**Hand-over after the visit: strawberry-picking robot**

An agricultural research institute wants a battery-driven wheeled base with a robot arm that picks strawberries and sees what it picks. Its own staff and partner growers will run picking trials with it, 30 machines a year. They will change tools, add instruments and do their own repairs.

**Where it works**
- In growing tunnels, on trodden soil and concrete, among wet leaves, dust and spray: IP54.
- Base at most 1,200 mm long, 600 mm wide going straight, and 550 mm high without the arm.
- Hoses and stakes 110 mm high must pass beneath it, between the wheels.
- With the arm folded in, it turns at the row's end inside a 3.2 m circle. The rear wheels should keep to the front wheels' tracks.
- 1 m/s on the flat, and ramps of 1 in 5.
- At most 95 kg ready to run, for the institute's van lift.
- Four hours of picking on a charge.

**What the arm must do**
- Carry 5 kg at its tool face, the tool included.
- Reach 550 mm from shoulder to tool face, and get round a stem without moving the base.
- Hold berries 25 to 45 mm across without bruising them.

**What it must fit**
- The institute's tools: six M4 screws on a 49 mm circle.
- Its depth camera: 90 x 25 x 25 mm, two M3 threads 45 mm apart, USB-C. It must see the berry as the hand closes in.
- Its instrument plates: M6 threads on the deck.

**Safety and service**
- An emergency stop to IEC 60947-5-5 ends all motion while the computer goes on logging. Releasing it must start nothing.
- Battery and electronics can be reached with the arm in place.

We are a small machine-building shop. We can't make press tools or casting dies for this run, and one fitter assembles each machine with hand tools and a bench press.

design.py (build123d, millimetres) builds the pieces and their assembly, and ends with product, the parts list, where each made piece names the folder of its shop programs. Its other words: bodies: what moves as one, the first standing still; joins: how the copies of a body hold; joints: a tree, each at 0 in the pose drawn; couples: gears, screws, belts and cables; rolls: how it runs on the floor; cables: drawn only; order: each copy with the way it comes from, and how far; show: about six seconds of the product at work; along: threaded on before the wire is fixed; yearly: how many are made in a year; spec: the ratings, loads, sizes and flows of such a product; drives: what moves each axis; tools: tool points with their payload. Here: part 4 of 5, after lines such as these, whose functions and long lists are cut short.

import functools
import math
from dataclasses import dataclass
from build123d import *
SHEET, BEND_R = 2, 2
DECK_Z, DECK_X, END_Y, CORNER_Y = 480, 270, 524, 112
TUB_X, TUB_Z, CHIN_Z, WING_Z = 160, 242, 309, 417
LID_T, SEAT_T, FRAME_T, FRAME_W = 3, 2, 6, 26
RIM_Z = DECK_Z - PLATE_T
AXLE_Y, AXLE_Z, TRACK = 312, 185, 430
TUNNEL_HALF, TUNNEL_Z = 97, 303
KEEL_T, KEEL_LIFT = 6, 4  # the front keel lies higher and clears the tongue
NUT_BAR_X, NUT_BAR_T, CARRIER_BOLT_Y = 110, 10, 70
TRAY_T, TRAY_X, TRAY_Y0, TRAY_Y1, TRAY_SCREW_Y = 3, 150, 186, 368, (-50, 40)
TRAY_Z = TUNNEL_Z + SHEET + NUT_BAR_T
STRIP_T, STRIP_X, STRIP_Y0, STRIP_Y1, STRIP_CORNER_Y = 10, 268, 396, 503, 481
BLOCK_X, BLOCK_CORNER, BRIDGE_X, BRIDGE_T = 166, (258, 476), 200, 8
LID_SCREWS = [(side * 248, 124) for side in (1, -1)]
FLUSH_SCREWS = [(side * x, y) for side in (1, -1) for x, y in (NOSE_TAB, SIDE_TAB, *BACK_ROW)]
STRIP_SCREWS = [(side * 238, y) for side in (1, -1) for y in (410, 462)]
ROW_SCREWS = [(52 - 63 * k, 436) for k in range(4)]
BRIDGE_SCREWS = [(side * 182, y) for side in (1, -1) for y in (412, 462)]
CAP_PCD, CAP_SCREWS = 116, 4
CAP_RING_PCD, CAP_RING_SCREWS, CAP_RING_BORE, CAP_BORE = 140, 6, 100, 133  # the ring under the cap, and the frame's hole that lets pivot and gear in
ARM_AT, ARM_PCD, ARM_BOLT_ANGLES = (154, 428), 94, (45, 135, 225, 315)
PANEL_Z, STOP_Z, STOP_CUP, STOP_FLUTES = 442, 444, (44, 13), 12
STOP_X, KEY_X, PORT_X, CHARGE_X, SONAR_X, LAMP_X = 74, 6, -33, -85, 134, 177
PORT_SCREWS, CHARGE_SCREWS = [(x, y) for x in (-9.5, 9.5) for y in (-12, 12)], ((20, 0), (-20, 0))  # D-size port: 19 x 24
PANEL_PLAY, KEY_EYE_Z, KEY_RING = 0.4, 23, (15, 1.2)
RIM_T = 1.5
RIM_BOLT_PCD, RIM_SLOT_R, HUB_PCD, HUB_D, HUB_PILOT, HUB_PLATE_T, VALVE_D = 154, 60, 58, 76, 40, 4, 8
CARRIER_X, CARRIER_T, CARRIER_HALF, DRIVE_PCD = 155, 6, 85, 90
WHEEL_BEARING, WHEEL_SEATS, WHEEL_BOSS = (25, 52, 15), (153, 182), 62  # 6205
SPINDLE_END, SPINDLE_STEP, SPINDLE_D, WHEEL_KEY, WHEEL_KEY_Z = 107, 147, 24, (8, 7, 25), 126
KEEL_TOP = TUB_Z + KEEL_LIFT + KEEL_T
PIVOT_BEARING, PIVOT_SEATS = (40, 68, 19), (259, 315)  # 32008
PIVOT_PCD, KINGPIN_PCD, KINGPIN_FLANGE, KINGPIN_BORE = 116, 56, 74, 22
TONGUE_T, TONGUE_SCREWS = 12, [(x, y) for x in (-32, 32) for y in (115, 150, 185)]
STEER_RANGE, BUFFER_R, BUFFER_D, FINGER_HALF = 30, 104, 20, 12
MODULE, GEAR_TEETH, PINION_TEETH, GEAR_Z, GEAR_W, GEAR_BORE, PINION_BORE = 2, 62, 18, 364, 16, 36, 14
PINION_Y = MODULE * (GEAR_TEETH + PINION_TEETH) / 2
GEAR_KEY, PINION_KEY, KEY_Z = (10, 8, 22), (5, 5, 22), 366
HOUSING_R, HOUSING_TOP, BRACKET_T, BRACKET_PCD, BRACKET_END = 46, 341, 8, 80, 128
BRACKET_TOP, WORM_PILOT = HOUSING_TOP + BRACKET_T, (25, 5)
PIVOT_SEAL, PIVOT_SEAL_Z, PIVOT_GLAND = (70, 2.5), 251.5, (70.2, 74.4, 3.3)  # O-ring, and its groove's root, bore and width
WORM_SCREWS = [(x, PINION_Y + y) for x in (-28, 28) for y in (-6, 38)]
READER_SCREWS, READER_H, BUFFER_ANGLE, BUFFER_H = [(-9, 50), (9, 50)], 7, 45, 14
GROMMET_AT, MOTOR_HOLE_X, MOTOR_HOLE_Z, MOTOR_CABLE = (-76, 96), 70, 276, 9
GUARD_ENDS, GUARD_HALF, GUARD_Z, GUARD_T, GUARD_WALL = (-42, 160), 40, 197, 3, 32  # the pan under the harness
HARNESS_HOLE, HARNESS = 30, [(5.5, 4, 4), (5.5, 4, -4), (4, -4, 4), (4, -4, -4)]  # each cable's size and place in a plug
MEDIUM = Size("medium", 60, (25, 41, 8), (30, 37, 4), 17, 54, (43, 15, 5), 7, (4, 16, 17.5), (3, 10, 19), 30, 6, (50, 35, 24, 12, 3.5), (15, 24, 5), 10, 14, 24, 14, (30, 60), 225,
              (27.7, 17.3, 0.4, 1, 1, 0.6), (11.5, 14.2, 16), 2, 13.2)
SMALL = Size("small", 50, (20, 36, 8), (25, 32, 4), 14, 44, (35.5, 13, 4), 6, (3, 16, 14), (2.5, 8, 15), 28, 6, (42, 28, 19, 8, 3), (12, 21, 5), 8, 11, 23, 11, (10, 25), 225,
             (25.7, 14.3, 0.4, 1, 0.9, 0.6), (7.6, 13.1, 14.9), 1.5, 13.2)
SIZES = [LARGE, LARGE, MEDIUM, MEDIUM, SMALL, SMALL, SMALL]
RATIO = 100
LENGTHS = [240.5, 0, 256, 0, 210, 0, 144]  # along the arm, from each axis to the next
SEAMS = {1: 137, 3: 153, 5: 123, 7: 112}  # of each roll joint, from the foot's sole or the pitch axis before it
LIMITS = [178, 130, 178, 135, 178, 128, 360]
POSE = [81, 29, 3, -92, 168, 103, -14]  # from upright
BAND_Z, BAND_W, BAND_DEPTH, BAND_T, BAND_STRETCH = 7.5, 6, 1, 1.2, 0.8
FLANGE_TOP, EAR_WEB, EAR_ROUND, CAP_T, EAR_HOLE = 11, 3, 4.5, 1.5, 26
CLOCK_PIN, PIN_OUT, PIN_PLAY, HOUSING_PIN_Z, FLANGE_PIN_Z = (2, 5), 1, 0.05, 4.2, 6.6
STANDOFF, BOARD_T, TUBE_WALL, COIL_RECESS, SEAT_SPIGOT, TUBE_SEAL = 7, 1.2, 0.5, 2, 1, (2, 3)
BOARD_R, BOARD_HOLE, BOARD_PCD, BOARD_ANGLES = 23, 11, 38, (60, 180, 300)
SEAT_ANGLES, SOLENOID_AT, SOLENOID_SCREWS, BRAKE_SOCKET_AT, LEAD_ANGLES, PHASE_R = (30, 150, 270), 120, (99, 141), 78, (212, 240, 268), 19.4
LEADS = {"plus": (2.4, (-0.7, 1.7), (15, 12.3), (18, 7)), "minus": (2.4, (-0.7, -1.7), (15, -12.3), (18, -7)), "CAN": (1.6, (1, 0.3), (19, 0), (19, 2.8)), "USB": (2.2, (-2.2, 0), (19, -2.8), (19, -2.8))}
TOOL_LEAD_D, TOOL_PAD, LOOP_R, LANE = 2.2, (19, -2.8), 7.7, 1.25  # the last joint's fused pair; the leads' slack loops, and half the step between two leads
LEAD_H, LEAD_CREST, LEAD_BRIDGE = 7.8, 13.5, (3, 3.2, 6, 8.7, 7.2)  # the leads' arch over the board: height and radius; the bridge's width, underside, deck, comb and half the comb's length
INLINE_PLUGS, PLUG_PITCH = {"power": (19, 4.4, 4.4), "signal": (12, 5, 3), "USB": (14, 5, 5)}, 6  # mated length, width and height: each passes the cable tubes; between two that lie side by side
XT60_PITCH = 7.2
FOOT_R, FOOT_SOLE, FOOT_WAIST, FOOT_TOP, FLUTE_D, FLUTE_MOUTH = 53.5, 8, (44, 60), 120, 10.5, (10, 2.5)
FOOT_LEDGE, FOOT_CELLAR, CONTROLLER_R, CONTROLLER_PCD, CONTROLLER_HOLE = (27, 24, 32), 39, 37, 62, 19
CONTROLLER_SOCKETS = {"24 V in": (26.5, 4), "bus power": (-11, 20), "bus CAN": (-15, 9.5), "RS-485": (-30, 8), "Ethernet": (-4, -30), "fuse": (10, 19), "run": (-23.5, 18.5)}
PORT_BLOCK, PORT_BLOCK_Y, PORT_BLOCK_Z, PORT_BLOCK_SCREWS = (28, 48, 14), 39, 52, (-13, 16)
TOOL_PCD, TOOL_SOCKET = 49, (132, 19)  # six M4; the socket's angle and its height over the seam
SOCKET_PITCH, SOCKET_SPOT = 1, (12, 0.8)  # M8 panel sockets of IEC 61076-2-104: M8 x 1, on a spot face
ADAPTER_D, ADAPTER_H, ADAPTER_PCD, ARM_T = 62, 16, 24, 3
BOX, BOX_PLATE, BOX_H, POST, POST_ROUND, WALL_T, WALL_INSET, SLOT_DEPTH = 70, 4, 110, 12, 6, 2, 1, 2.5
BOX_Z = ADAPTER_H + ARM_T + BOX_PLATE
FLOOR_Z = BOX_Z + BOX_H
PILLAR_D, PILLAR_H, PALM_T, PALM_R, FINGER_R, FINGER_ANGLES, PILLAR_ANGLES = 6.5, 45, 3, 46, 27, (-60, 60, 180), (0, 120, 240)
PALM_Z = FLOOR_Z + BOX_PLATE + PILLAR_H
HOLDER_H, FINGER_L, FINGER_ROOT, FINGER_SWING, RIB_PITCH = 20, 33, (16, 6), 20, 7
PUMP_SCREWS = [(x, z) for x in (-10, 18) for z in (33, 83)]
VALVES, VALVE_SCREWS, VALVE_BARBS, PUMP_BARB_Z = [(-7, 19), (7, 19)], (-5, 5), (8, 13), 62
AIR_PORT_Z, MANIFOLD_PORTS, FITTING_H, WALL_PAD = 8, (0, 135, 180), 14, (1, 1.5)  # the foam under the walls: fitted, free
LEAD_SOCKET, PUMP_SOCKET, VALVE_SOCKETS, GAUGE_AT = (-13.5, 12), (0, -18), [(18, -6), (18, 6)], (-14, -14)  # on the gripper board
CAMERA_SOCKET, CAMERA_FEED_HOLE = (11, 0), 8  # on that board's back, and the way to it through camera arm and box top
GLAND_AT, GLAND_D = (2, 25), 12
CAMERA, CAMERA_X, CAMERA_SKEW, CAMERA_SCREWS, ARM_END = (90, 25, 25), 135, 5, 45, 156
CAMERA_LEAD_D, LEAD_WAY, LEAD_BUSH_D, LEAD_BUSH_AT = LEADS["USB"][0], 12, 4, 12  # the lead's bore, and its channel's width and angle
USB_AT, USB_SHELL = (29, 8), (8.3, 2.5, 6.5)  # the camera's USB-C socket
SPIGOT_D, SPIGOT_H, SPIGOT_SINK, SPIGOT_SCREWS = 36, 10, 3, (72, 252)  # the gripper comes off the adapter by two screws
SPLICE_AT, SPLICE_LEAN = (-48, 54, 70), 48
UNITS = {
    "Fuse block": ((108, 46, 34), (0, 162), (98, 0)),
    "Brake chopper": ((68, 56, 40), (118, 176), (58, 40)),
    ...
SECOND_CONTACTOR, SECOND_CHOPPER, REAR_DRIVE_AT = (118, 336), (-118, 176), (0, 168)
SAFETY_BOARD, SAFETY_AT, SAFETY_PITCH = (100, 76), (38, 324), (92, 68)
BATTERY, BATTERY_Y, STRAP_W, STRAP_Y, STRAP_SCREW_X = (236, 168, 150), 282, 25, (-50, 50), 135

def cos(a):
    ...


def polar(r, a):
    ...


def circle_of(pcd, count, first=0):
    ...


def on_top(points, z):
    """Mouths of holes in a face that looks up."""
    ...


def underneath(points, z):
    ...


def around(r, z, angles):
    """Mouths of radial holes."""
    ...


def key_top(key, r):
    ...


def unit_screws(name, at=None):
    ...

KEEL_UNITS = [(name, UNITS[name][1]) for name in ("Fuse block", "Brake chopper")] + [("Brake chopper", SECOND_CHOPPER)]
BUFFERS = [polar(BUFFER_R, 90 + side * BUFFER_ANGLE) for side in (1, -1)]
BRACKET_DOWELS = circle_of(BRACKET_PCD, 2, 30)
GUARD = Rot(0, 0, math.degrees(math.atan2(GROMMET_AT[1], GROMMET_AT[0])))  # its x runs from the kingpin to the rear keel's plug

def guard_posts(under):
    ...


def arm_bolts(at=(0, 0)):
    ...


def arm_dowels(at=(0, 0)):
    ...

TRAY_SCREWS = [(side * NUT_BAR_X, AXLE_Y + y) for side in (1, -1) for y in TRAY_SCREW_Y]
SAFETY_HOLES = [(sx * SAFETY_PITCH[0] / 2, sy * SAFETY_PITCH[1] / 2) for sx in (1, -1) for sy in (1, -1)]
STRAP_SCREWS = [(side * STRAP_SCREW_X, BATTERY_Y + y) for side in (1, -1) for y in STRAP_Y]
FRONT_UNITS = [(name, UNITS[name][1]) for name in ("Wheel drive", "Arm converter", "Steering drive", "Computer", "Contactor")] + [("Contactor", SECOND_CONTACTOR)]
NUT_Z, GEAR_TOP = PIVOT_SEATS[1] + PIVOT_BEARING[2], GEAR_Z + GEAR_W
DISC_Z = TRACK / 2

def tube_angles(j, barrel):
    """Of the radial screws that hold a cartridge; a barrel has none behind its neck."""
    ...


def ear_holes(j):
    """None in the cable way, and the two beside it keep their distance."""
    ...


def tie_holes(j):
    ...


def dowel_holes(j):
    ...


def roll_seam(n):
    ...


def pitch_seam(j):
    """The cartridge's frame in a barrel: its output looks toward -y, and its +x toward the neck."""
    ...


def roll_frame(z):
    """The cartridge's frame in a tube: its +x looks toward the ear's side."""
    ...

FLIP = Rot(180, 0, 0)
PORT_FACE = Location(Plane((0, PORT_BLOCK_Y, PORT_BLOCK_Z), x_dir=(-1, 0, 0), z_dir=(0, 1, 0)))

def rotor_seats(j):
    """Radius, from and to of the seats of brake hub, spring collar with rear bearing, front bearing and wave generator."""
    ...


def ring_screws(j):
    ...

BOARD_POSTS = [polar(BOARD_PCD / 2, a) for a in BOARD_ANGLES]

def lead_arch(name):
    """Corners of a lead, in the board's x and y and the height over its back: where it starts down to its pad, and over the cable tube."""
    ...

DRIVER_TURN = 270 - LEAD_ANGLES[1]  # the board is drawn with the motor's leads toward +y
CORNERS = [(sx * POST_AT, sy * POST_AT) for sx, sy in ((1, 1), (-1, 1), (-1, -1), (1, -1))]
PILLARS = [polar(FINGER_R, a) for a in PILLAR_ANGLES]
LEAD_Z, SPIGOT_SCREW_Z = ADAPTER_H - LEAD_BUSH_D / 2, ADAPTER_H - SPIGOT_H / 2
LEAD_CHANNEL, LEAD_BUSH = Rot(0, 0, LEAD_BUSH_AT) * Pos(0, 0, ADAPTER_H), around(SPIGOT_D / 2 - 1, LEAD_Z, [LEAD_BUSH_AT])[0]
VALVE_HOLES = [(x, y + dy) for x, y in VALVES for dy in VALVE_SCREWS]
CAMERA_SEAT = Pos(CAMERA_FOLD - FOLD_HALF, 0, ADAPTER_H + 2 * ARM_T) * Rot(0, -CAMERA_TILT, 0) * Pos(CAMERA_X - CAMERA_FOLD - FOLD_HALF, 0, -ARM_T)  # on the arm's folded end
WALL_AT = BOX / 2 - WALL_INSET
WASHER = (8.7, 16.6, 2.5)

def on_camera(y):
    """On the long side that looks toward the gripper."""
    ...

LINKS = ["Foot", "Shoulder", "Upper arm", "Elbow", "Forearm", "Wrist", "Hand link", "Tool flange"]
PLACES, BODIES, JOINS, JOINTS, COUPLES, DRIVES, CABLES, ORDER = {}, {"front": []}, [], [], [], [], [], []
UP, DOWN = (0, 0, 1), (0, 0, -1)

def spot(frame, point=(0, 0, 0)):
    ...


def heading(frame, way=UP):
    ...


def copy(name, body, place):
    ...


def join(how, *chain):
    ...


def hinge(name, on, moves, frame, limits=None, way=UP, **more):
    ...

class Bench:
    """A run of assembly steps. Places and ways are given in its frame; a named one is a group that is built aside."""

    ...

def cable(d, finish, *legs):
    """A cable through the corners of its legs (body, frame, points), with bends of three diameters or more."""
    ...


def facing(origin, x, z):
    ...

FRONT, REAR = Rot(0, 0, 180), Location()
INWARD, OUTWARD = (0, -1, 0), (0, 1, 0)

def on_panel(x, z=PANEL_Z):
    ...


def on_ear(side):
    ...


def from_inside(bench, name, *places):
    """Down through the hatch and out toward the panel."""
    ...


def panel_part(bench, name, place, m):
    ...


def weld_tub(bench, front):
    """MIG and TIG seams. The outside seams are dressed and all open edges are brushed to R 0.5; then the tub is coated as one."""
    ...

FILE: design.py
def fit_axle(bench, name, spins):
    """Carrier, two gear motors, spindle cartridges and wheels."""
    body = bench.body
    for side in (1, -1):
        join("snap", bench.put("Tunnel grommet", facing((side * MOTOR_HOLE_X, AXLE_Y - TUNNEL_HALF, MOTOR_HOLE_Z), (1, 0, 0), INWARD), OUTWARD, 20), f"Tunnel-{len(PLACES['Tunnel'])}")
    bench.step([copy("Nut bar", body, bench.frame * Pos(side * NUT_BAR_X, AXLE_Y, TUNNEL_Z + SHEET)) for side in (1, -1)], None, path=bench.moves((0, 0, 100), (0, -45, 0), (0, 0, 90)))
    bench.put("Axle carrier", Pos(0, AXLE_Y, TUNNEL_Z - CARRIER_T), DOWN, 80)
    bolts = [(side * NUT_BAR_X, AXLE_Y + y) for side in (1, -1) for y in (-CARRIER_BOLT_Y, CARRIER_BOLT_Y)]
    bench.many("Carrier washer", underneath(bolts, TUNNEL_Z - CARRIER_T), DOWN, 20)
    bench.screws("cap", 8, 20, underneath(bolts, TUNNEL_Z - CARRIER_T - WASHER[2]))
    for side, spin in zip((1, -1), spins):
        axle = bench.frame * facing((0, AXLE_Y, AXLE_Z), (0, side, 0), (side, 0, 0))
        wheel = f"{name} {'left' if heading(axle)[0] > 0 else 'right'} wheel"
        turned, here = Rot(0, 0, spin), Bench(body, axle)
        here.steps = bench.steps
        here.step(motor := [copy("Wheel motor", body, axle), copy("Wheel motor sleeve", wheel, axle * turned)], (0, -1, 0), 180)
        # No pressing force passes the balls. The outboard bearing goes onto the loose spindle by its inner ring, and into the housing by a fork that fills the gap under the spindle's flange.
        # With the fork still in, and the spindle's end on the anvil, a flat sleeve presses both rings of the inboard bearing at once.
        stub, hub = Bench(wheel, axle * turned, wheel + " spindle"), Bench(wheel, axle * turned, wheel + " hub")
        spindle = stub.put("Spindle")
        outboard = stub.bearing("Wheel bearing", Pos(0, 0, WHEEL_SEATS[1]), wheel, body, DOWN, 100)
        housing = hub.put("Wheel housing", Rot(0, 0, -spin), body=body)
        hub.take(stub, UP, 100)
        inboard = hub.bearing("Wheel bearing", Pos(0, 0, WHEEL_SEATS[0]), wheel, body, DOWN, 70)
        join("press", spindle, outboard[0], inboard[0])
        join("press", housing, outboard[1], inboard[1])
        join("snap", hub.put("Wheel circlip", Pos(0, 0, WHEEL_SEATS[0] - 1.2), DOWN), spindle)
        hub.put("Wheel key", Pos(key_top(WHEEL_KEY, SPINDLE_D / 2) - 0.3 - WHEEL_KEY[1], 0, WHEEL_KEY_Z), (1, 0, 0), 10)
        here.take(hub, UP, 70)
        here.screws("cap", 8, 25, on_top(circle_of(DRIVE_PCD, 4, 45), CARRIER_X + 8))
        rim = Bench(wheel, axle * turned * Pos(0, 0, DISC_Z), wheel + " rim")
        tyre = rim.put("Tyre")
        join("clamp", tyre, rim.put("Rim half", FLIP, DOWN), rim.put("Rim half"))  # the bolted halves hold the beads, and the tube's air presses them home
        rim.screws("hex", 8, 16, underneath(circle_of(RIM_BOLT_PCD, 6, 30), -RIM_T))
        rim.many("Rim nut", on_top(circle_of(RIM_BOLT_PCD, 6, 30), RIM_T), UP, 20)
        here.take(rim, UP, 80)
        here.put("Hub plate", turned * Pos(0, 0, DISC_Z + RIM_T), body=wheel)
        here.screws("cap", 6, 16, [turned * m for m in on_top(circle_of(HUB_PCD, 6), DISC_Z + RIM_T + HUB_PLATE_T)], wheel)
        JOINTS.append({"name": wheel, "type": "hinge", "on": body, "moves": wheel, "at": spot(axle, (0, 0, DISC_Z)), "axis": [1, 0, 0]})
        DRIVES.append({"joint": wheel, "by": motor, "rated": 25, "peak": 50, "speed": 360, "brake": True})
        WHEELS.append([wheel, tyre])


def mount(bench, name, at, z):
    bench.put(name, Pos(*at, z), UP, 240)
    bench.screws("cap", 3, 6 if z > TRAY_Z else 8, on_top(unit_screws(name, at), z + 3))


def fit_panel(bench):
    for side in (1, -1):
        panel_part(bench, "Sonar", on_panel(side * SONAR_X), 18)
        panel_part(bench, "Lamp", on_ear(side), 16)


def fit_tray(bench, name):
    bench.put(name, Pos(0, 0, TRAY_Z), None, path=bench.moves((0, 0, 70), (0, -20, 0), (0, 0, 170)))
    bench.screws("sunk", 3, 8, on_top(TRAY_SCREWS, TRAY_TOP))


def close_lid(bench, end):
    join("glue", f"{end} frame-1", bench.put("Lid gasket", Pos(0, 0, RIM_Z)))
    bench.put("Lid seat", Pos(0, 0, RIM_Z))
    bench.put(f"{end} lid", Pos(0, 0, DECK_Z - LID_T))
    bench.screws("button", 5, 10, on_top(LID_SCREWS, DECK_Z))
    bench.screws("sunk", 3, 10, on_top(FLUSH_SCREWS, DECK_Z))


# Every screw carries a patch that locks and seals its thread. Deck plates, strip, foot, pivot cap, pivot housing and the arm's
# cartridges lie metal on metal, in a film of sealant that does not set. Neither patch nor film is drawn
WHEELS, TRAY_TOP, BATTERY_Z, STRIP_TOP = [], TRAY_Z + TRAY_T, TRAY_Z + TRAY_T + SEAT_T, DECK_Z + STRIP_T
front = Bench("front", FRONT)
weld_tub(front, True)

pivot = Bench("rear", FRONT, "pivot")
kingpin = pivot.put("Kingpin")
pivot.put("Pivot seal", Pos(0, 0, PIVOT_SEAL_Z), None, in_place="opened")
lower = pivot.bearing("Pivot bearing", Pos(0, 0, PIVOT_SEATS[0] + PIVOT_BEARING[2]) * FLIP, "rear", "front", UP, 140)
housing = pivot.put("Pivot housing", travel=150, body="front")
upper = pivot.bearing("Pivot bearing", Pos(0, 0, PIVOT_SEATS[1]), "rear", "front", UP, 80)
join("press", kingpin, lower[0], upper[0])
join("press", housing, lower[1], upper[1])
pivot.dowels(housing, BRACKET_DOWELS, HOUSING_TOP, "front")
pivot.put("Lock nut", Pos(0, 0, NUT_Z))
join("glue", kingpin, pivot.put("Steering encoder ring"))
front.take(pivot, UP, 250)
front.screws("cap", 6, 16, on_top(circle_of(PIVOT_PCD, 8, 22.5), KEEL_TOP + 10))

PINION = Pos(0, PINION_Y, 0) * Rot(0, 0, 270)
steering = Bench("front", FRONT, "steering drive")
steering.put("Steering bracket", Pos(0, 0, HOUSING_TOP))
steering.step(worm := [copy("Steering motor", "front", FRONT), copy("Steering motor shaft", "pinion", FRONT * PINION)], DOWN, 110)
steering.screws("cap", 5, 16, on_top(WORM_SCREWS, BRACKET_TOP))
steering.put("Steering encoder reader", Pos(0, 0, BRACKET_TOP))
steering.screws("cap", 3, 12, on_top(READER_SCREWS, BRACKET_TOP + READER_H))
steering.put("Pinion key", PINION * Pos(key_top(PINION_KEY, PINION_BORE / 2) - 0.3 - PINION_KEY[1], 0, KEY_Z), heading(PINION, (1, 0, 0)), 10, "pinion")
pinion = steering.put("Steering pinion", PINION, body="pinion")
join("snap", steering.put("Pinion circlip", PINION * Pos(0, 0, GEAR_TOP), body="pinion"), worm[1])
front.take(steering, path=[(0, 0, 64), (0, 160, 0), (0, 0, 180)])
front.screws("cap", 6, 16, on_top(circle_of(BRACKET_PCD, 6), BRACKET_TOP))
front.put("Gear key", Pos(key_top(GEAR_KEY, GEAR_BORE / 2) - 0.3 - GEAR_KEY[1], 0, KEY_Z), None, body="rear", path=[[-10, 0, 0], [0, 0, 130]])
gear = front.put("Steering gear", travel=140, body="rear")
join("snap", front.put("Gear circlip", Pos(0, 0, GEAR_TOP), travel=110, body="rear"), kingpin)
for place in underneath(BUFFERS, KEEL_TOP - KEEL_T):
    front.step([copy(name, "front", FRONT * place) for name in ("Buffer sleeve", "Steering buffer")], DOWN)
front.screws("cap", 6, 20, underneath(BUFFERS, KEEL_TOP - KEEL_T - BUFFER_H))
tongue = front.put("Tongue", Rot(0, 0, 180) * Pos(0, 0, TUB_Z - TONGUE_T), DOWN, body="rear")
hinge("steering", "front", "rear", Pos(0, 0, PIVOT_SEATS[1]), [-STEER_RANGE, STEER_RANGE])
hinge("steering pinion", "front", "pinion", FRONT * PINION * Pos(0, 0, GEAR_Z))
COUPLES.append({"follows": "steering pinion", "drive": "steering", "ratio": -GEAR_TEETH / PINION_TEETH, "between": [pinion, gear]})
DRIVES.append({"joint": "steering", "by": worm, "rated": 60, "peak": 120, "speed": 20, "brake": True})  # the worm locks itself, and there is no other brake
front.screws("cap", 8, 25, underneath(circle_of(KINGPIN_PCD, 6), TUB_Z - TONGUE_T), "rear")
HARNESS_WAY = math.degrees(math.atan2(-GROMMET_AT[1], -GROMMET_AT[0]))
PLUGS = Pos(*GROMMET_AT, TUB_Z) * Rot(0, 0, HARNESS_WAY + 180), Pos(0, 0, TUB_Z - TONGUE_T) * Rot(0, 0, HARNESS_WAY)
join("press", tongue, front.put("Harness plug", FRONT * PLUGS[1], DOWN, 20, "rear"))

fit_axle(front, "front", (165, 40))
fit_panel(front)
panel_part(front, "Stop button", on_panel(STOP_X, STOP_Z) * Pos(0, 0, -SHEET - STOP_CUP[1]), 22)
KEY = on_panel(KEY_X) * Pos(0, 0, 11)
front.step([copy(name, "front", FRONT * place) for name, place in (("Key switch", on_panel(KEY_X)), ("Switch key", KEY * Rot(0, 0, 25)), ("Key ring", KEY * Pos(0, -1.2 - sum(KEY_RING) / 2, KEY_EYE_Z)))], OUTWARD)
from_inside(front, "Panel nut M22", on_panel(KEY_X) * Pos(0, 0, -SHEET) * FLIP)
from_inside(front, "Data port", on_panel(PORT_X) * Pos(0, 0, -SHEET))
front.screws("button", 3, 6, [on_panel(PORT_X) * m for m in on_top(PORT_SCREWS, 0)])
front.put("Charging socket", on_panel(CHARGE_X), OUTWARD)
front.screws("button", 3, 8, [on_panel(CHARGE_X) * m for m in on_top(CHARGE_SCREWS, 3)])
from_inside(front, "Socket nut", *[on_panel(CHARGE_X) * m for m in underneath(CHARGE_SCREWS, -SHEET)])
for name, at in KEEL_UNITS:
    mount(front, name, at, KEEL_TOP)
fit_tray(front, "Front tray")
for name, at in FRONT_UNITS:
    mount(front, name, at, TRAY_TOP)
front.many("Standoff M3", [Pos(*SAFETY_AT) * m for m in on_top(SAFETY_HOLES, TRAY_TOP)])
front.put("Safety board", Pos(*SAFETY_AT, TRAY_TOP + 8), UP, 180)
front.screws("button", 3, 6, [Pos(*SAFETY_AT) * m for m in on_top(SAFETY_HOLES, TRAY_TOP + 9.6)])

rear = Bench("rear", REAR, "rear body")
weld_tub(rear, False)
join("press", "Rear keel-1", rear.put("Harness plug", PLUGS[0], DOWN, 20))
fit_axle(rear, "rear", (120, 262))
fit_panel(rear)
front.take(rear, (0, -1, 0.02), 260)
rear.steps = ORDER
rear.screws("sunk", 8, 16, on_top(TONGUE_SCREWS, TUB_Z + KEEL_T))
mount(rear, "Wheel drive", REAR_DRIVE_AT, TUB_Z + KEEL_T)
mount(rear, "Fuse holder", UNITS["Fuse holder"][1], TUB_Z + KEEL_T)
fit_tray(rear, "Rear tray")
join("glue", "Rear tray-1", *rear.many("Battery pad", on_top([(0, BATTERY_Y + y) for y in STRAP_Y], TRAY_TOP), UP, 180))
rear.put("Battery", Pos(0, BATTERY_Y, BATTERY_Z), UP, 180)
rear.many("Battery strap", on_top([(0, BATTERY_Y + y) for y in STRAP_Y], BATTERY_Z + BATTERY[2]), UP, 180)
rear.screws("cap", 3, 5, on_top(STRAP_SCREWS, TRAY_TOP + SHEET))
for under, z in (("Tongue", TUB_Z - TONGUE_T), ("Keel", TUB_Z)):
    rear.many(f"{under} post", underneath(guard_posts(under), z), DOWN, 20)
rear.put("Harness guard", GUARD * Pos(0, 0, GUARD_Z - GUARD_T), DOWN, 45)
rear.screws("cap", 6, 16, underneath(guard_posts("Tongue") + guard_posts("Keel"), GUARD_Z - GUARD_T))
front.put("Cap ring", Pos(0, 0, RIM_Z))
front.screws("sunk", 3, 10, on_top(circle_of(CAP_RING_PCD, CAP_RING_SCREWS, 30), DECK_Z))
front.put("Pivot cap", Pos(0, 0, DECK_Z))
front.screws("button", 5, 10, on_top(circle_of(CAP_PCD, CAP_SCREWS), DECK_Z + SHEET))
rear.put("Rear deck plate", Pos(0, 0, RIM_Z))
for name in ("Left block", "Right block"):
    rear.put(name, Pos(0, 0, DECK_Z))
rear.screws("sunk", 5, 20, on_top(STRIP_SCREWS, STRIP_TOP))
rear.put("Bridge", Pos(0, 0, STRIP_TOP))
rear.screws("sunk", 5, 16, on_top(BRIDGE_SCREWS, STRIP_TOP + BRIDGE_T))
front.put("Front deck plate", Pos(0, 0, RIM_Z))
front.dowels(front.put("Arm strip", Pos(0, 0, DECK_Z)), arm_dowels(ARM_AT), STRIP_TOP)
front.screws("sunk", 5, 20, on_top(STRIP_SCREWS, STRIP_TOP))
front.screws("sunk", 5, 16, on_top(ROW_SCREWS, STRIP_TOP))
close_lid(rear, "Rear")
close_lid(front, "Front")

# ---------------------------------------------------------------- arm
FRAMES = [Pos(-ARM_AT[0], -ARM_AT[1], STRIP_TOP)]
for k in range(7):
    FRAMES.append(FRAMES[-1] * Pos(0, 0, LENGTHS[k]) * (Rot(0, POSE[k], 0) if k % 2 else Rot(0, 0, POSE[k])))
LINK_BODIES = ["front"] + [name.lower() for name in LINKS[1:]]
AXES = ["J1 base", "J2 shoulder", "J3 upper arm roll", "J4 elbow", "J5 forearm roll", "J6 wrist pitch", "J7 tool roll"]
CARTRIDGES = [FRAMES[k] * (pitch_seam(j) if k % 2 else roll_frame(SEAMS[k + 1])) for k, j in enumerate(SIZES)]
OUTPUTS = [FRAMES[k + 1] * (pitch_seam(j) if k % 2 else Pos(0, 0, SEAMS[k + 1] - LENGTHS[k])) for k, j in enumerate(SIZES)]

def build_cartridge(k):
    """Joint k + 1: its motor and brake, then the reducer and the output, then the board. Whatever is pressed onto the rotor shaft has an anvil under the other end."""
    j, frame, link, output, fast = SIZES[k], CARTRIDGES[k], LINK_BODIES[k], LINK_BODIES[k + 1], f"{AXES[k]} rotor"
    size, width, turned = j.name.title(), "Narrow" if j is SMALL else "Wide", CARTRIDGES[k].inverse() * OUTPUTS[k]
    tail = Pos(0, 0, j.seat_z - (SMALL if j is SMALL else MEDIUM).seat_z)  # the large joint shares the medium one's hub and collar
    spinning = Bench(fast, frame, fast)
    shaft = spinning.put(f"{size} rotor shaft")
    rotor = spinning.put(f"{size} rotor", way=DOWN)
    join("glue", shaft, rotor)
    rings, races = zip(*[spinning.bearing(f"{width} rotor bearing", Pos(0, 0, z), fast, link, way, 30) for z, way in ((j.ball_z, UP), (j.rear_z, DOWN))])
    join("press", shaft, *rings)
    bench = Bench(link, frame, f"{AXES[k]} cartridge")
    housing = bench.put(f"{size} motor housing")
    stator = bench.put(f"{size} stator", way=DOWN)
    join("glue", housing, stator, races[0])
    bench.take(spinning, DOWN)
    bench.put(f"{width} wave washer", Pos(0, 0, j.seat_z + 1), DOWN, 20)
    join("glue", bench.put(f"{size} brake seat", way=DOWN, travel=20), races[1])  # retaining compound sets under the washer's preload
    bench.screws("cap", 2, 6, underneath([polar(j.seat_pcd / 2, a) for a in SEAT_ANGLES], j.seat_z))
    bench.put(f"{width} spring collar", tail, DOWN, 20, fast)
    clutch = Bench(fast, frame, f"{AXES[k]} clutch")
    brake_hub = clutch.put(f"{width} brake hub", tail)
    join("glue", brake_hub, clutch.bearing(f"{width} tail bearing", Pos(0, 0, j.encoder_z), output, fast, DOWN, 20)[1], clutch.put("Rotor encoder ring", Pos(0, 0, j.encoder_z), DOWN, 20))
    star = clutch.put(f"{width} brake star", Pos(0, 0, j.star_z), UP, 20, slip := f"{AXES[k]} brake")
    washer = clutch.put(f"{size} brake washer", Pos(0, 0, j.washer_z - j.washer), UP, 20)
    clutch.put(f"{size} disc spring", Pos(0, 0, j.spring_z) * FLIP, UP, 20)
    bench.take(clutch, DOWN, 20)
    cam = bench.put(f"{size} wave generator", travel=20, body=fast)
    join("press", shaft, cam, brake_hub)
    join("press", cam, bench.put(f"{width} tube seal", Pos(0, 0, rotor_seats(j)[3][2]), travel=20, body=fast))
    # The dowels go into the loose cup, with an anvil under its boss. The cup is meshed with its ring while it is still round, and the cam is turned slowly as it enters the two.
    pinned, mesh = Bench(output, OUTPUTS[k], f"{AXES[k]} cup"), Bench(link, frame, f"{AXES[k]} cup in its ring")
    cup = pinned.put(f"{size} flexspline")
    join("press", cup, *pinned.many(f"{size} dowel", on_top(dowel_holes(j), j.roller_z - j.cup[2]), UP, 20))
    mesh.put(f"{size} circular spline")
    mesh.take(pinned, UP, 20)
    bench.take(mesh, UP, 20)
    bench.clocking_pin(bench.put(f"{size} bearing housing", travel=25), j, -HOUSING_PIN_Z)
    bench.bearing(f"{size} roller bearing", Pos(0, 0, j.roller_z), output, link, UP, 20)
    lid = Bench(link, frame, f"{AXES[k]} retainer")
    join("press", lid.put(f"{size} retainer"), lid.put(f"{size} lip seal", way=DOWN, travel=20))
    bench.take(lid, UP, 20)
    bench.screws("cap", 3, j.bolt, on_top(tie_holes(j), 1))
    flange = Bench(output, OUTPUTS[k], f"{AXES[k]} flange")
    hub, tube = flange.put(f"{size} output flange"), flange.put(f"{size} cable tube", way=DOWN, travel=25)
    join("glue", hub, tube)
    flange.clocking_pin(hub, j, FLANGE_PIN_Z)
    if k % 2 == 0:
        flange.many("Blanking screw", on_top(ear_holes(j), FLANGE_TOP), UP, 12)
    bench.take(flange, UP, 85)
    bench.screws("cap", *j.out[:2], [turned * m for m in on_top(circle_of(j.out[2], 6), j.out_floor)], output)
    bench.put(f"{width} brake solenoid", Rot(0, 0, SOLENOID_AT) * Pos(0, 0, j.seat_z) * FLIP, DOWN, 20)
    bench.screws("cap", 2, 4, underneath([polar(BOARD_PCD / 2, a) for a in SOLENOID_SCREWS], j.seat_z - 1))
    bench.many("Driver standoff", underneath(BOARD_POSTS, j.seat_z), DOWN, 20)
    bench.put("Driver board", Pos(0, 0, j.board_z) * FLIP * Rot(0, 0, DRIVER_TURN), DOWN, 20)
    bench.screws("cap", 2, 4, underneath(BOARD_POSTS[1:2], j.back_z))
    bench.put(f"{width} output encoder ring", Pos(0, 0, j.tail_z), DOWN, 20, output)
    for mouth in ring_screws(j):
        bench.put("Ring set screw", Pos(0, 0, j.tail_z) * mouth, heading(mouth), 12, output)
    bench.put("Lead bridge", Pos(0, 0, j.back_z) * FLIP, DOWN, 20)
    bench.screws("cap", 2, 8, underneath(BOARD_POSTS[::2], j.back_z - LEAD_BRIDGE[1]))
    way = DOWN if k % 2 else UP
    hinge(AXES[k], link, output, frame, [-LIMITS[k] - POSE[k], LIMITS[k] - POSE[k]], way)
    hinge(fast, link, fast, frame * Pos(0, 0, j.stack_z), None, way)
    hinge(slip, fast, slip, frame * Pos(0, 0, j.star_z), None, way, holds_by=[washer, star])
    COUPLES.append({"follows": fast, "drive": AXES[k], "ratio": -RATIO, "between": [cam, cup], "unit": True})
    DRIVES.append({"joint": AXES[k], "by": [stator, rotor], "rated": j.torque[0], "peak": j.torque[1], "speed": j.speed, "brake": True})
    return bench


def fit_cartridge(bench, k):
    """Joint k + 1 goes into its link, leads first, until its rim meets the shoulder."""
    j, here = SIZES[k], Bench(LINK_BODIES[k], CARTRIDGES[k])
    here.steps, size, link = bench.steps, j.name.title(), f"{LINKS[k]}-1"
    here.take(build_cartridge(k), UP, 85)
    here.screws("sunk", 3, 8, around(j.skin - BAND_DEPTH, -BAND_Z, tube_angles(j, k % 2)))
    join("press", here.put(f"{size} band", Pos(0, 0, -BAND_Z), None, in_place="opened"), link)  # stretched into its groove
    if k % 2:
        join("glue", here.put(f"{size} barrel plug", Pos(0, 0, -j.seam - j.barrel), DOWN, 20), link)  # on a ring of sealing tape that peels off for service


# Each lead's plug: its kind, its side of the flange, and the outer or inner place there. Of two plugs of one kind, one has its pins and the other its sockets toward the foot.
LANES = {"plus": ("power", 1, 1), "minus": ("power", 1, -1), "CAN": ("signal", -1, 1), "USB": ("USB", -1, -1)}
TOOL_LANES = {"minus": ("signal", 1, -1), "CAN": ("signal", 1, 1)}


def plug_pair(k, side):
    """Between two plugs over the flange of joint k + 1: under the ear's cap, or in the next link's mouth. Its x runs with the leads."""
    z = (FLANGE_TOP + EAR_WEB + SIZES[k].ear - CAP_T) / 2 if k % 2 else FLANGE_TOP + 5.5
    return lead_frame(k) * Pos(-5, side * 8.3, z) * Rot(0, 0, 180 + 22 * side)


def lead_frame(k):
    """On the flange of joint k + 1, with -x the way that the leads go on."""
    return Rot(0, 0, 0 if k % 2 else TOOL_SOCKET[0] + 187 if k == 6 else 270)


foot = Bench("front", FRAMES[0], "arm foot")
foot.put("Foot")
fit_cartridge(foot, 0)
foot.many("Standoff M2", underneath(circle_of(CONTROLLER_PCD, 3, 30), FOOT_LEDGE[1]), DOWN, 40)
foot.put("Controller board", Pos(0, 0, FOOT_LEDGE[1] - STANDOFF) * FLIP, DOWN, 40)
foot.screws("cap", 2, 4, underneath(circle_of(CONTROLLER_PCD, 3, 30), FOOT_LEDGE[1] - STANDOFF - 1.6))
foot.put("Port block", PORT_FACE, OUTWARD)
foot.screws("cap", 3, 18, [PORT_FACE * Pos(0, y, PORT_BLOCK[2]) for y in PORT_BLOCK_SCREWS])
foot.put("Network socket", PORT_FACE * Pos(0, 0, PORT_BLOCK[2]), OUTWARD)
front.take(foot)
front.screws("cap", 5, 30, on_top(arm_bolts(ARM_AT), STRIP_TOP + FOOT_SOLE))
TOOL, HAND = FRAMES[7], LINK_BODIES[7]
SOCKET = facing((*polar(SMALL.skin - SOCKET_SPOT[1], TOOL_SOCKET[0]), SEAMS[7] + TOOL_SOCKET[1] - LENGTHS[6]), (*polar(1, TOOL_SOCKET[0] + 90), 0), (*polar(1, TOOL_SOCKET[0]), 0))
# A barrel link gets its cartridge on the bench, and is plugged in as it is set on its flange. An ear link is plugged in through its open ear, before the cap goes on.
for k, j in enumerate(SIZES):
    size, above, aside = j.name.title(), Bench(LINK_BODIES[k + 1], OUTPUTS[k]), Bench(LINK_BODIES[k + 1], FRAMES[k + 1], f"{LINK_BODIES[k + 1]} with its leads")
    link = (above if k % 2 else aside).put(LINKS[k + 1], OUTPUTS[k].inverse() * FRAMES[k + 1] if k % 2 else Pos(0, 0, roll_seam(7) * (k == 6)), UP, 14)
    if k % 2:
        above.screws("sunk", 3, 8, on_top(ear_holes(j), FLANGE_TOP + EAR_WEB))
    if k < 6:
        fit_cartridge(above if k % 2 else aside, k + 1)
    else:
        aside.step([copy("Tool socket", HAND, TOOL * SOCKET), copy("Tool plug", HAND, TOOL * SOCKET * Pos(0, 0, 4))], heading(SOCKET), 20)
    for kind, side, lane in (LANES if k < 6 else TOOL_LANES).values():
        above.put(f"Inline plug {kind}", plug_pair(k, side) * Pos(0, -side * lane * PLUG_PITCH / 2), UP, 20)
    if k % 2:
        join("glue", above.put(f"{size} ear cap", Pos(0, 0, j.ear - CAP_T), UP, 20), link)  # on the same tape
    else:
        above.take(aside, UP, 30)
        above.screws("sunk", 3, 8, around(j.skin - BAND_DEPTH, BAND_Z, j.ties))
        join("press", above.put(f"{size} band", Pos(0, 0, BAND_Z), None, in_place="opened"), link)

# ---------------------------------------------------------------- gripper
# It is built and leak-tested on the bench, from its floor: the hoses go on through three open sides, and the board is plugged in before the top closes the box.
hand = Bench(HAND, TOOL, "gripper")
floor = Bench(HAND, TOOL * Pos(0, 0, FLOOR_Z))
floor.steps = hand.steps
floor.put("Box floor")
floor.many("Pillar", on_top(PILLARS, BOX_PLATE))
floor.screws("sunk", 3, 10, underneath(PILLARS, 0))
floor.put("Air distributor", Pos(0, 0, BOX_PLATE))
floor.put("Air manifold", FLIP, DOWN)
floor.many("Air valve", [Pos(x, y) * Rot(0, 0, 180 * (x < 0)) * FLIP for x, y in VALVES], DOWN)
floor.screws("sunk", 3, 10, on_top(VALVE_HOLES, BOX_PLATE))
hand.many("Box post", [Rot(0, 0, a) * Pos(0, 0, BOX_Z) for a in range(0, 360, 90)], DOWN)
hand.screws("sunk", 3, 10, on_top(CORNERS, FLOOR_Z + BOX_PLATE))
WALLS = {a: facing((*polar(WALL_AT - WALL_T, a), BOX_Z), (*polar(1, a + 90), 0), (*polar(1, a), 0)) for a in (0, 90, 180, 270)}
GLAND = WALLS[180] * Pos(-GLAND_AT[0], GLAND_AT[1], WALL_T)
pump = Bench(HAND, TOOL * WALLS[270], "pump on its wall")
pump.put("Pump wall")
pump.put("Air pump", way=DOWN)
pump.screws("button", 3, 8, on_top(PUMP_SCREWS, WALL_T))
hand.take(pump, DOWN, 112)
hand.put("Gland wall", WALLS[180], DOWN, 112)
hand.put("Lead gland", GLAND, heading(GLAND), 20)
hand.put("Panel nut M12", GLAND * Pos(0, 0, -WALL_T) * FLIP, heading(GLAND, DOWN), 10)
hand.many("Box wall", [WALLS[0], WALLS[90]], DOWN, 112)
top = Bench(HAND, TOOL, "box top with the camera")
join("press", top.put("Gripper spigot"), top.put("Lead bush", LEAD_BUSH, UP, 10))
sight = Bench(HAND, TOOL * Rot(0, 0, -CAMERA_SKEW), "camera on its arm")
sight.put("Camera arm", Pos(0, 0, ADAPTER_H))
sight.step([copy(name, HAND, sight.frame * CAMERA_SEAT * Pos(0, 0, z)) for name, z in (("Camera", 0), ("Camera glass", CAMERA[2] - 1))], heading(CAMERA_SEAT))
sight.screws("cap", 3, 6, [CAMERA_SEAT * m for m in underneath([(0, side * CAMERA_SCREWS / 2) for side in (1, -1)], -ARM_T)])
USB = CAMERA_SEAT * on_camera(USB_AT[0])
join("press", "Camera-1", sight.put("Camera plug", USB, heading(USB), 12))
top.take(sight, UP, 20)
join("glue", top.put("Box top", Pos(0, 0, BOX_Z - BOX_PLATE), UP, 20), top.put("Wall pad", Pos(0, 0, BOX_Z), UP, 20))
top.screws("sunk", 4, 16, on_top(circle_of(ADAPTER_PCD, 4, 45), BOX_Z))
top.many("Standoff M2", on_top(BOARD_POSTS, BOX_Z), UP, 20)
top.put("Gripper board", Pos(0, 0, BOX_Z + STANDOFF), UP, 20)
top.screws("cap", 2, 4, on_top(BOARD_POSTS, BOX_Z + STANDOFF + 1.6))
hand.take(top, DOWN, 40)
hand.screws("sunk", 3, 10, underneath(CORNERS, BOX_Z - BOX_PLATE))
palm = Bench(HAND, TOOL * Pos(0, 0, PALM_Z), "palm with fingers")
palm.put("Palm")
FINGERS, FLOWS = [f"finger {k + 1}" for k in range(3)], []
for name, a in zip(FINGERS, FINGER_ANGLES):
    root = Rot(0, 0, a) * Pos(FINGER_R, 0, 0)
    holder = palm.put("Finger holder", root * Pos(0, 0, PALM_T))
    palm.put("Finger clamp", root * Pos(0, 0, -3), DOWN)
    palm.put("Air fitting", root * Pos(0, 0, -3) * FLIP, DOWN)
    finger = palm.put("Finger", root * Pos(0, 0, PALM_T + HOLDER_H), body=name)
    join("glue", holder, finger)
    hinge(name, HAND, name, palm.frame * root * Pos(0, 0, PALM_T + HOLDER_H), [-FINGER_SWING, FINGER_SWING], (0, -1, 0), flexes=finger)  # it curls all along its length
    DRIVES.append({"joint": name, "by": [holder, finger], "rated": 0.05, "peak": 0.08, "speed": 90})  # one pump and one pair of valves work all three together
    FLOWS.append({"of": "air", "bar": 0.8, "in": spot(palm.frame * root, (0, 0, -FITTING_H)), "out": spot(palm.frame * root, (0, 0, PALM_T + HOLDER_H + 15)), "bore": 2})
hand.take(palm, UP, 20)
hand.screws("button", 3, 8, on_top(PILLARS, PALM_Z + PALM_T))
SPLICE = Pos(*SPLICE_AT) * Rot(SPLICE_LEAN, 0, 0)
CAMERA_JOINT = Rot(0, -90, 0)
wrist = Bench(HAND, TOOL)
wrist.put("Adapter", travel=20)
wrist.screws("cap", 4, 16, on_top(circle_of(TOOL_PCD, 6, 42), ADAPTER_H - 6))
wrist.put("Inline plug USB", CAMERA_JOINT, UP, 30)
wrist.take(hand, UP, 20)
wrist.screws("cap", 4, 16, around(ADAPTER_D / 2 - SPIGOT_SINK, SPIGOT_SCREW_Z, SPIGOT_SCREWS))
wrist.put("Splice", SPLICE, (-1, 0, 0), 30)


# ================================================================ cables
def arch(d, finish, body, frame, a, b, z):
    """Up from one terminal, across at height z, and down to the other."""
    cable(d, finish, (body, frame, [a, (*a[:2], z), (*b[:2], z), b]))


def top_of(name, dx=0, dy=0, at=None, z=TRAY_TOP):
    (_, _, height), place, _ = UNITS[name]
    x, y = at or place
    return x + dx, y + dy, z + height


def on_safety(dx, dy):
    return SAFETY_AT[0] + dx, SAFETY_AT[1] + dy, TRAY_TOP + 10


RED, BLACK, GREY, BLUE = "red rubber", "black rubber", "grey rubber", "#4aa3e8 plastic"
KEEL_Z = TUB_Z + KEEL_T
rear_drive = functools.partial(top_of, "Wheel drive", at=REAR_DRIVE_AT, z=KEEL_Z)
fuses = functools.partial(top_of, "Fuse block", z=KEEL_TOP)  # the battery's bank toward -x, the negative bus in the middle, the switched bank toward +x
POLES = [(side * 70, BATTERY_Y - BATTERY[1] / 2 - 8, BATTERY_Z + BATTERY[2] - 30) for side in (1, -1)]
fuse_in, fuse_out = (top_of("Fuse holder", dx, z=KEEL_Z) for dx in (14, -14))
cable(5.5, RED, ("rear", REAR, [POLES[0], (POLES[0][0], 160, POLES[0][2]), (fuse_in[0], 160, 380), fuse_in]))
cable(4, BLACK, ("rear", REAR, [(POLES[1][0] + 4, *POLES[1][1:]), (POLES[1][0] + 12, 165, POLES[1][2]), (*rear_drive(-8, -25)[:2], 380), rear_drive(-8, -25)]))
# Through the kingpin: battery plus and minus, the rear drive's switched plus, and CAN.
for (d, x, y), (finish, start, height, high, end) in zip(HARNESS, ((RED, [fuse_out, (*fuse_out[:2], 345)], 345, 420, fuses(-26, -12)), (BLACK, [POLES[1], (POLES[1][0], 160, POLES[1][2])], 400, 428, fuses(0, -12)),
                                                                   (RED, [rear_drive(-20), (*rear_drive(-20)[:2], 325)], 325, 436, fuses(26, -12)), (GREY, [rear_drive(-36, -20), (*rear_drive(-36, -20)[:2], 310)], 310, 444, top_of("Computer", 30, -30)))):
    keel, pin, low = spot(PLUGS[0], (x, -y, 0))[:2], spot(PLUGS[1], (x, y, 0))[:2], 208 - x
    cable(d, finish, ("rear", REAR, [*start, (*keel, height), (*keel, low), (*pin, low), (*pin, 300)]), ("front", FRONT, [(-pin[0], -pin[1], high), (-pin[0], 110, high), (*end[:2], high), end]))
chopper, arm_chopper = (functools.partial(top_of, name, at=at, z=KEEL_TOP) for name, at in KEEL_UNITS[1:])
second_contactor = functools.partial(top_of, "Contactor", at=SECOND_CONTACTOR)
for d, finish, a, b, z in ((5.5, RED, fuses(-26, 0), top_of("Contactor", 8, -6), 402), (5.5, RED, top_of("Contactor", -8, -6), second_contactor(-8, -6), 388), (5.5, RED, second_contactor(8, -6), fuses(26, 0), 410),
                           (4, RED, fuses(16, 12), top_of("Wheel drive", 36, 10), 386), (4, BLACK, fuses(-7, 12), top_of("Wheel drive", 36, -10), 378),
                           (4, RED, fuses(26, 12), top_of("Steering drive", 12, 20), 381), (4, BLACK, fuses(7, 12), top_of("Steering drive", -12, 4), 372),
                           (5.5, RED, fuses(16, 0), top_of("Arm converter", 20, -10), 392), (5.5, BLACK, fuses(0, 2), top_of("Arm converter", -20, -20), 384), (3, BLACK, fuses(-16, 12), on_safety(-30, -30), 391),
                           (3, GREY, on_safety(32, -30), top_of("Contactor", -14, 10), 378), (3, GREY, on_safety(32, 30), second_contactor(-14, 10), 378),  # coils and mirror contacts
                           (2.5, RED, on_safety(17, -32), fuses(16, -12), 398),  # precharge and sense, behind a 2 A fuse of the block
                           (2, GREY, on_safety(4, -32), top_of("Arm converter", -12, 28), 376),  # the converter's enable
                           (3, RED, fuses(36, 0), chopper(-14, -14), 335), (3, BLACK, fuses(7, -12), chopper(-6, -22), 325),  # the drive rail's chopper
                           (3, RED, top_of("Arm converter", -4, 14), arm_chopper(14, -8), 396), (3, BLACK, top_of("Arm converter", -20, 6), arm_chopper(6, -16), 402),  # the arm rail's
                           (3, BLACK, on_safety(-43, 4), top_of("Computer", 44, 0), 387), (3, GREY, top_of("Computer", 0, -36), top_of("Wheel drive", 0, 28), 387),
                           (3, GREY, top_of("Wheel drive", 20, -30), top_of("Steering drive", -12, -26), 398), (3, GREY, top_of("Steering drive", -12, 30), on_safety(44, -8), 386)):
    arch(d, finish, "front", FRONT, a, b, z)
for body, frame, drive, rise in (("front", FRONT, functools.partial(top_of, "Wheel drive"), 385), ("rear", REAR, rear_drive, None)):
    for side in (1, -1):
        x, y = side * MOTOR_HOLE_X, AXLE_Y - TUNNEL_HALF
        terminal = drive(14 * side - 20)
        to = [(x, 165, MOTOR_HOLE_Z), (x, 165, rise + 18 + 16 * side), (*terminal[:2], rise + 18 + 16 * side), terminal] if rise else [(x, 190, MOTOR_HOLE_Z), (side * 52, 172, MOTOR_HOLE_Z)]
        cable(MOTOR_CABLE, BLACK, (body, frame, [(x, AXLE_Y - 28, MOTOR_HOLE_Z), (x, y, MOTOR_HOLE_Z), *to]))  # three phases of 2.5 mm2, Hall sensors and brake
        for k, (place, length) in enumerate(((on_panel(side * SONAR_X), 24), (on_ear(side), 20))):
            end = on_safety(side * (8 + 10 * k), 30) if rise else rear_drive(side * (36 + 8 * k), -8)
            out = spot(place, (0, 0, -length - 22))
            cable(2.5, GREY, (body, frame, [spot(place, (0, 0, -length)), out, (side * (138 + 6 * k), 390, PANEL_Z), *[(side * (138 + 6 * k), end[1], PANEL_Z - 40)] * (not rise), (*end[:2], PANEL_Z - 10 - 40 * (not rise)), end]))
for x, z, length, end in ((STOP_X, STOP_Z, 66, on_safety(18, 14)), (KEY_X, PANEL_Z, 40, on_safety(-10, 14)), (PORT_X, PANEL_Z, 28, top_of("Computer", 36, 30)),
                          (CHARGE_X - 5, PANEL_Z, 24, fuses(-16, 0)), (CHARGE_X + 5, PANEL_Z, 24, fuses(-7, 0))):
    cable(4, BLACK, ("front", FRONT, [(x, END_Y - length, z), (x, 420, z), (*end[:2], z - 20), end]))
cable(4, BLACK, ("front", FRONT, [(140, PINION_Y + 26, HOUSING_TOP - 2), (140, PINION_Y + 26, 375), (*top_of("Steering drive", 16, -24)[:2], 375), top_of("Steering drive", 16, -24)]))
cable(2, GREY, ("front", FRONT, [(14, 44, BRACKET_TOP + 3), (45, 55, BRACKET_TOP + 3), (45, 100, BRACKET_TOP + 9), (*top_of("Steering drive", 0, -30)[:2], 362), top_of("Steering drive", 0, -30)]))


def on_controller(name, dx=0, dy=0):
    """In the foot's frame. The controller's sockets look down, and the two for power are XT60."""
    x, y = CONTROLLER_SOCKETS[name]
    return x + dx, -y - dy, FOOT_LEDGE[1] - STANDOFF - (17 if dx or dy else 8)


POLE = XT60_PITCH / 2
for finish, start, socket, z in ((RED, top_of("Arm converter", 4, 24), on_controller("24 V in", 0, POLE), 448), (BLACK, top_of("Arm converter", 12, 24), on_controller("24 V in", 0, -POLE), 448),
                                 ("blue rubber", top_of("Computer", 20, 30), on_controller("RS-485"), 455), (GREY, on_safety(-42, -14), on_controller("run"), 460)):
    cable(2.5 if finish == GREY else 4, finish, ("front", FRONT, [start, (*start[:2], z)]), ("front", FRAMES[0], [(*socket[:2], z - STRIP_TOP), socket]))
socket = on_controller("Ethernet")
cable(2.5, "blue rubber", ("front", FRAMES[0], [socket, (*socket[:2], 0), (0, 5.5, 0), (0, 5.5, PORT_BLOCK_Z), (0, PORT_BLOCK_Y + 2, PORT_BLOCK_Z)]))


def loop(centre, r, first, last, z0, z1):
    """Corners round an arc, between two angles and heights."""
    count = math.ceil(abs(last - first) / 90)
    step = (last - first) / count
    return [spot(Pos(*centre), (*polar(r / cos(step / 2), first + (n + 0.5) * step), z0 + (z1 - z0) * n / (count - 1))) for n in range(count)]


# The arm's leads are loose PTFE wires of fine strands, which twist far more easily than a sheathed cable. Each board is made with its two tails and their plugs on. The plugs
# pass through ring, board and cable tube one after the other, so a board comes off with its tails once the ring is loosened and the three phases are unsoldered.
# In the cast ways and the cable tubes the leads lie in a thin PTFE sleeve, and they are laced to the bridge; sleeve and lacing are not drawn
def into_tube(k, name):
    """Over the bridge, and down into the cable tube."""
    j = SIZES[k]
    return LINK_BODIES[k], CARTRIDGES[k], [*[(x, y, j.back_z - h) for x, y, h in lead_arch(name)], (*LEADS[name][1], j.stack_z)]


def through_joint(k, name, kind, side, lane):
    """From the comb through the cable tube of joint k + 1, and in a slack loop over the flange into the plug."""
    j, plug = SIZES[k], plug_pair(k, side)
    top, way, lift = lead_frame(k) * Pos(-LANE * lane, LANE * side), -side * lane * PLUG_PITCH / 2, LANE * side * lane
    x, y, _ = spot(plug.inverse() * top)
    across = way + side * LOOP_R - y
    along = -math.sqrt(2 * LOOP_R**2 - across**2)
    turn = loop((x + along, y + across), LOOP_R, math.degrees(math.atan2(-across, -along)) + 45 * side, 270 * side, lift, 0)
    return [into_tube(k, name), (LINK_BODIES[k + 1], OUTPUTS[k] * top, [(0, 0, j.roller_z)]), (LINK_BODIES[k + 1], OUTPUTS[k] * plug, [(x, y, lift), *turn, (INLINE_PLUGS[kind][0] / 2 + 1, way, 0)])]


def through_link(k, name):
    """From that plug through the casting to the next board."""
    j, (kind, side, lane), body = SIZES[k], LANES[name], LINK_BODIES[k + 1]
    plug = plug_pair(k, side)
    if k % 2:
        z = plug.position.Z - 2.8 + LANE * lane
        return [(body, OUTPUTS[k], [(5 - j.r, side * LANE, z), (-j.r - 8, side * LANE, z - 1.5)])]
    after, pad = SIZES[k + 1], LEADS[name][2]
    return [(body, OUTPUTS[k] * plug, [(INLINE_PLUGS[kind][0] / 2 + 7.5, -side * lane * PLUG_PITCH / 2, 0)]),
            (body, CARTRIDGES[k + 1], [(after.skin + 14, pad[1] / 2, after.back_z + 12), (after.r + 2, pad[1] * 0.6, after.back_z + 4)])]


def onto_board(k, name):
    """A lead comes to its pad from behind in a tube, and lying flat in a barrel."""
    j, (x, y) = SIZES[k], LEADS[name][2]
    if name == "USB":
        return LINK_BODIES[k], CARTRIDGES[k], [(BOARD_R + 0.5, y * 1.1, j.back_z - 2.6) if k % 2 else (x + 2, y * 1.1, j.back_z - LEAD_H)]
    return LINK_BODIES[k], CARTRIDGES[k], [(min(x + 6, BOARD_R + 1), y * 0.8, j.back_z - 2) if k % 2 else (x + 1, y, j.back_z - 9), (x, y, j.back_z - (1.5 if k % 2 else 0.2))]


def arm_run(k, name):
    return [*through_joint(k, name, *LANES[name]), *through_link(k, name), onto_board(k + 1, name)]


def off_board(k, name):
    return LINK_BODIES[k], CARTRIDGES[k], [(*LEADS[name][3], SIZES[k].back_z - 0.8)]


for name, finish, socket, riser in (("plus", RED, on_controller("bus power", POLE), (4, -3)), ("minus", BLACK, on_controller("bus power", -POLE), (-3, -4)), ("CAN", GREY, on_controller("bus CAN"), (-3, 0))):
    cable(LEADS[name][0], finish, ("front", FRAMES[0], [socket, (*socket[:2], -18), (*riser, -18), (*riser, FOOT_LEDGE[2])]), onto_board(0, name))
    for k in range(6):
        cable(LEADS[name][0], finish, off_board(k, name), *arm_run(k, name))
for d, finish, start, name in ((TOOL_LEAD_D, RED, (LINK_BODIES[6], CARTRIDGES[6], [(*TOOL_PAD, SMALL.back_z - 0.8)]), "minus"), (LEADS["CAN"][0], GREY, off_board(6, "CAN"), "CAN")):
    cable(d, finish, start, *through_joint(6, name, *TOOL_LANES[name]), (HAND, TOOL * SOCKET, [(-LANE * TOOL_LANES[name][2], 0, -9)]))
for k, j in enumerate(SIZES):
    for a in LEAD_ANGLES:
        cable(j.phase, BLACK, (LINK_BODIES[k], CARTRIDGES[k], [(*polar(j.lead, a), j.stack_z - j.motor[4]), (*polar(j.lead, a), j.seat_z - 0.5), (*polar(PHASE_R, a), j.board_z + 0.8)]))  # phases
    cable(1, RED, (LINK_BODIES[k], CARTRIDGES[k], [(*polar(21.5, SOLENOID_AT - 12), j.seat_z - 5.5), (*polar(18.5, BRAKE_SOCKET_AT), j.board_z + 1.5)]))  # brake coil

# The camera's lead, one screened 90 ohm pair of AWG 28 with its ground, runs beside the bus through screened plugs of its own. Its 2.1 m are under half of what USB 2.0 allows.
# It carries no supply: that joins the last 0.2 m, from the gripper board, and loses 0.04 V there
port = top_of("Computer", 6, 30)

cable(CAMERA_LEAD_D, BLACK, ("front", FRONT, [port, (*port[:2], 463)]), ("front", FRAMES[0], [(2, 1, 463 - STRIP_TOP), (2, 1, FOOT_LEDGE[2]), (-3, -21, 46)]), onto_board(0, "USB"),
      *[leg for k in range(6) for leg in arm_run(k, "USB")], into_tube(6, "USB"),
      (HAND, OUTPUTS[6] * lead_frame(6) * Rot(0, 0, 225), [(0, 0, 0), (0, 0, FLANGE_TOP + 2), *loop((LOOP_R, LOOP_R), LOOP_R, -90, 180, FLANGE_TOP + 2, FLANGE_TOP + 7), (0, 0, FLANGE_TOP + 7)]),
      (HAND, TOOL * Rot(0, 0, LEAD_BUSH_AT), [(0, 0, LEAD_Z), (ADAPTER_D / 2 + 8, 0, LEAD_Z)]), (HAND, sight.frame, [(66, 38, LEAD_Z - 2), (78, 37, USB.position.Z - 18)]), (HAND, sight.frame * USB, [(0, 0, 22), (0, 0, 12)]))

GRIP_BOARD_Z = BOX_Z + STANDOFF + 1.6
plug_end = spot(SOCKET, (0, 14, 19.5))
cable(3, BLACK, (HAND, TOOL, [plug_end, (*plug_end[:2], 8), (-42, 58, 36), spot(SPLICE, (0, 0, -38)), spot(SPLICE, (0, 0, 0))]))
cable(3.5, GREY, (HAND, TOOL, [spot(SPLICE), spot(SPLICE, (0, 0, 44)), (-72, 12, 84), spot(GLAND, (0, 0, 34)), spot(GLAND, (0, 0, -8.5)), (*LEAD_SOCKET, BOX_Z + GLAND_AT[1]), (*LEAD_SOCKET, GRIP_BOARD_Z)]))
cable(1.4, RED, (HAND, TOOL, [(0, 0, INLINE_PLUGS["USB"][0] / 2), (0, 0, BOX_Z + STANDOFF - 1.5), (*CAMERA_SOCKET, BOX_Z + STANDOFF - 1.5)]))  # the camera's 5 V
cable(1.6, RED, (HAND, TOOL, [(*PUMP_SOCKET, BOX_Z + 20), (*PUMP_SOCKET, GRIP_BOARD_Z)]))  # pump
for (x, y), socket in zip(VALVES, VALVE_SOCKETS):
    cable(1.6, RED, (HAND, TOOL, [(x, y, FLOOR_Z - 38), (x, y, BOX_Z + 17.5), (*socket, BOX_Z + 17.5), (*socket, GRIP_BOARD_Z)]))
    # One valve joins the pump's outlet to the fingers and the other its inlet; at rest each joins its side to the air, and the fingers hold what they have.
    side, (near, far) = math.copysign(1, x), (FLOOR_Z - z for z in VALVE_BARBS)
    barb, wall = x + 10 * side, x + 20 * side
    cable(3, BLUE, (HAND, TOOL, [(x, 3, BOX_Z + PUMP_BARB_Z), (x, y, BOX_Z + PUMP_BARB_Z), (wall, y, BOX_Z + PUMP_BARB_Z), (wall, y, far), (barb, y, far)]))  # pump to valve
    cable(3, BLUE, (HAND, TOOL, [(barb, y, near), (wall, y, near), (wall, 0, near), (9 * side, 0, near)]))  # valve to manifold
cable(3, BLUE, (HAND, TOOL, [(*GAUGE_AT, GRIP_BOARD_Z + 6), (*GAUGE_AT, FLOOR_Z - AIR_PORT_Z), (*polar(9, 225), FLOOR_Z - AIR_PORT_Z)]))  # pressure sensor to manifold
for a in FINGER_ANGLES:
    z = FLOOR_Z + BOX_PLATE + AIR_PORT_Z
    bow = [*loop((FINGER_R + 13, 13), 13, -90, 180, z, z + 4), (FINGER_R, 0, z + 4)] if a == FINGER_ANGLES[1] else [(FINGER_R, 0, z)]
    cable(4, BLUE, (HAND, TOOL * Rot(0, 0, a), [(9, 0, z), *bow, (FINGER_R, 0, PALM_Z - FITTING_H)]))
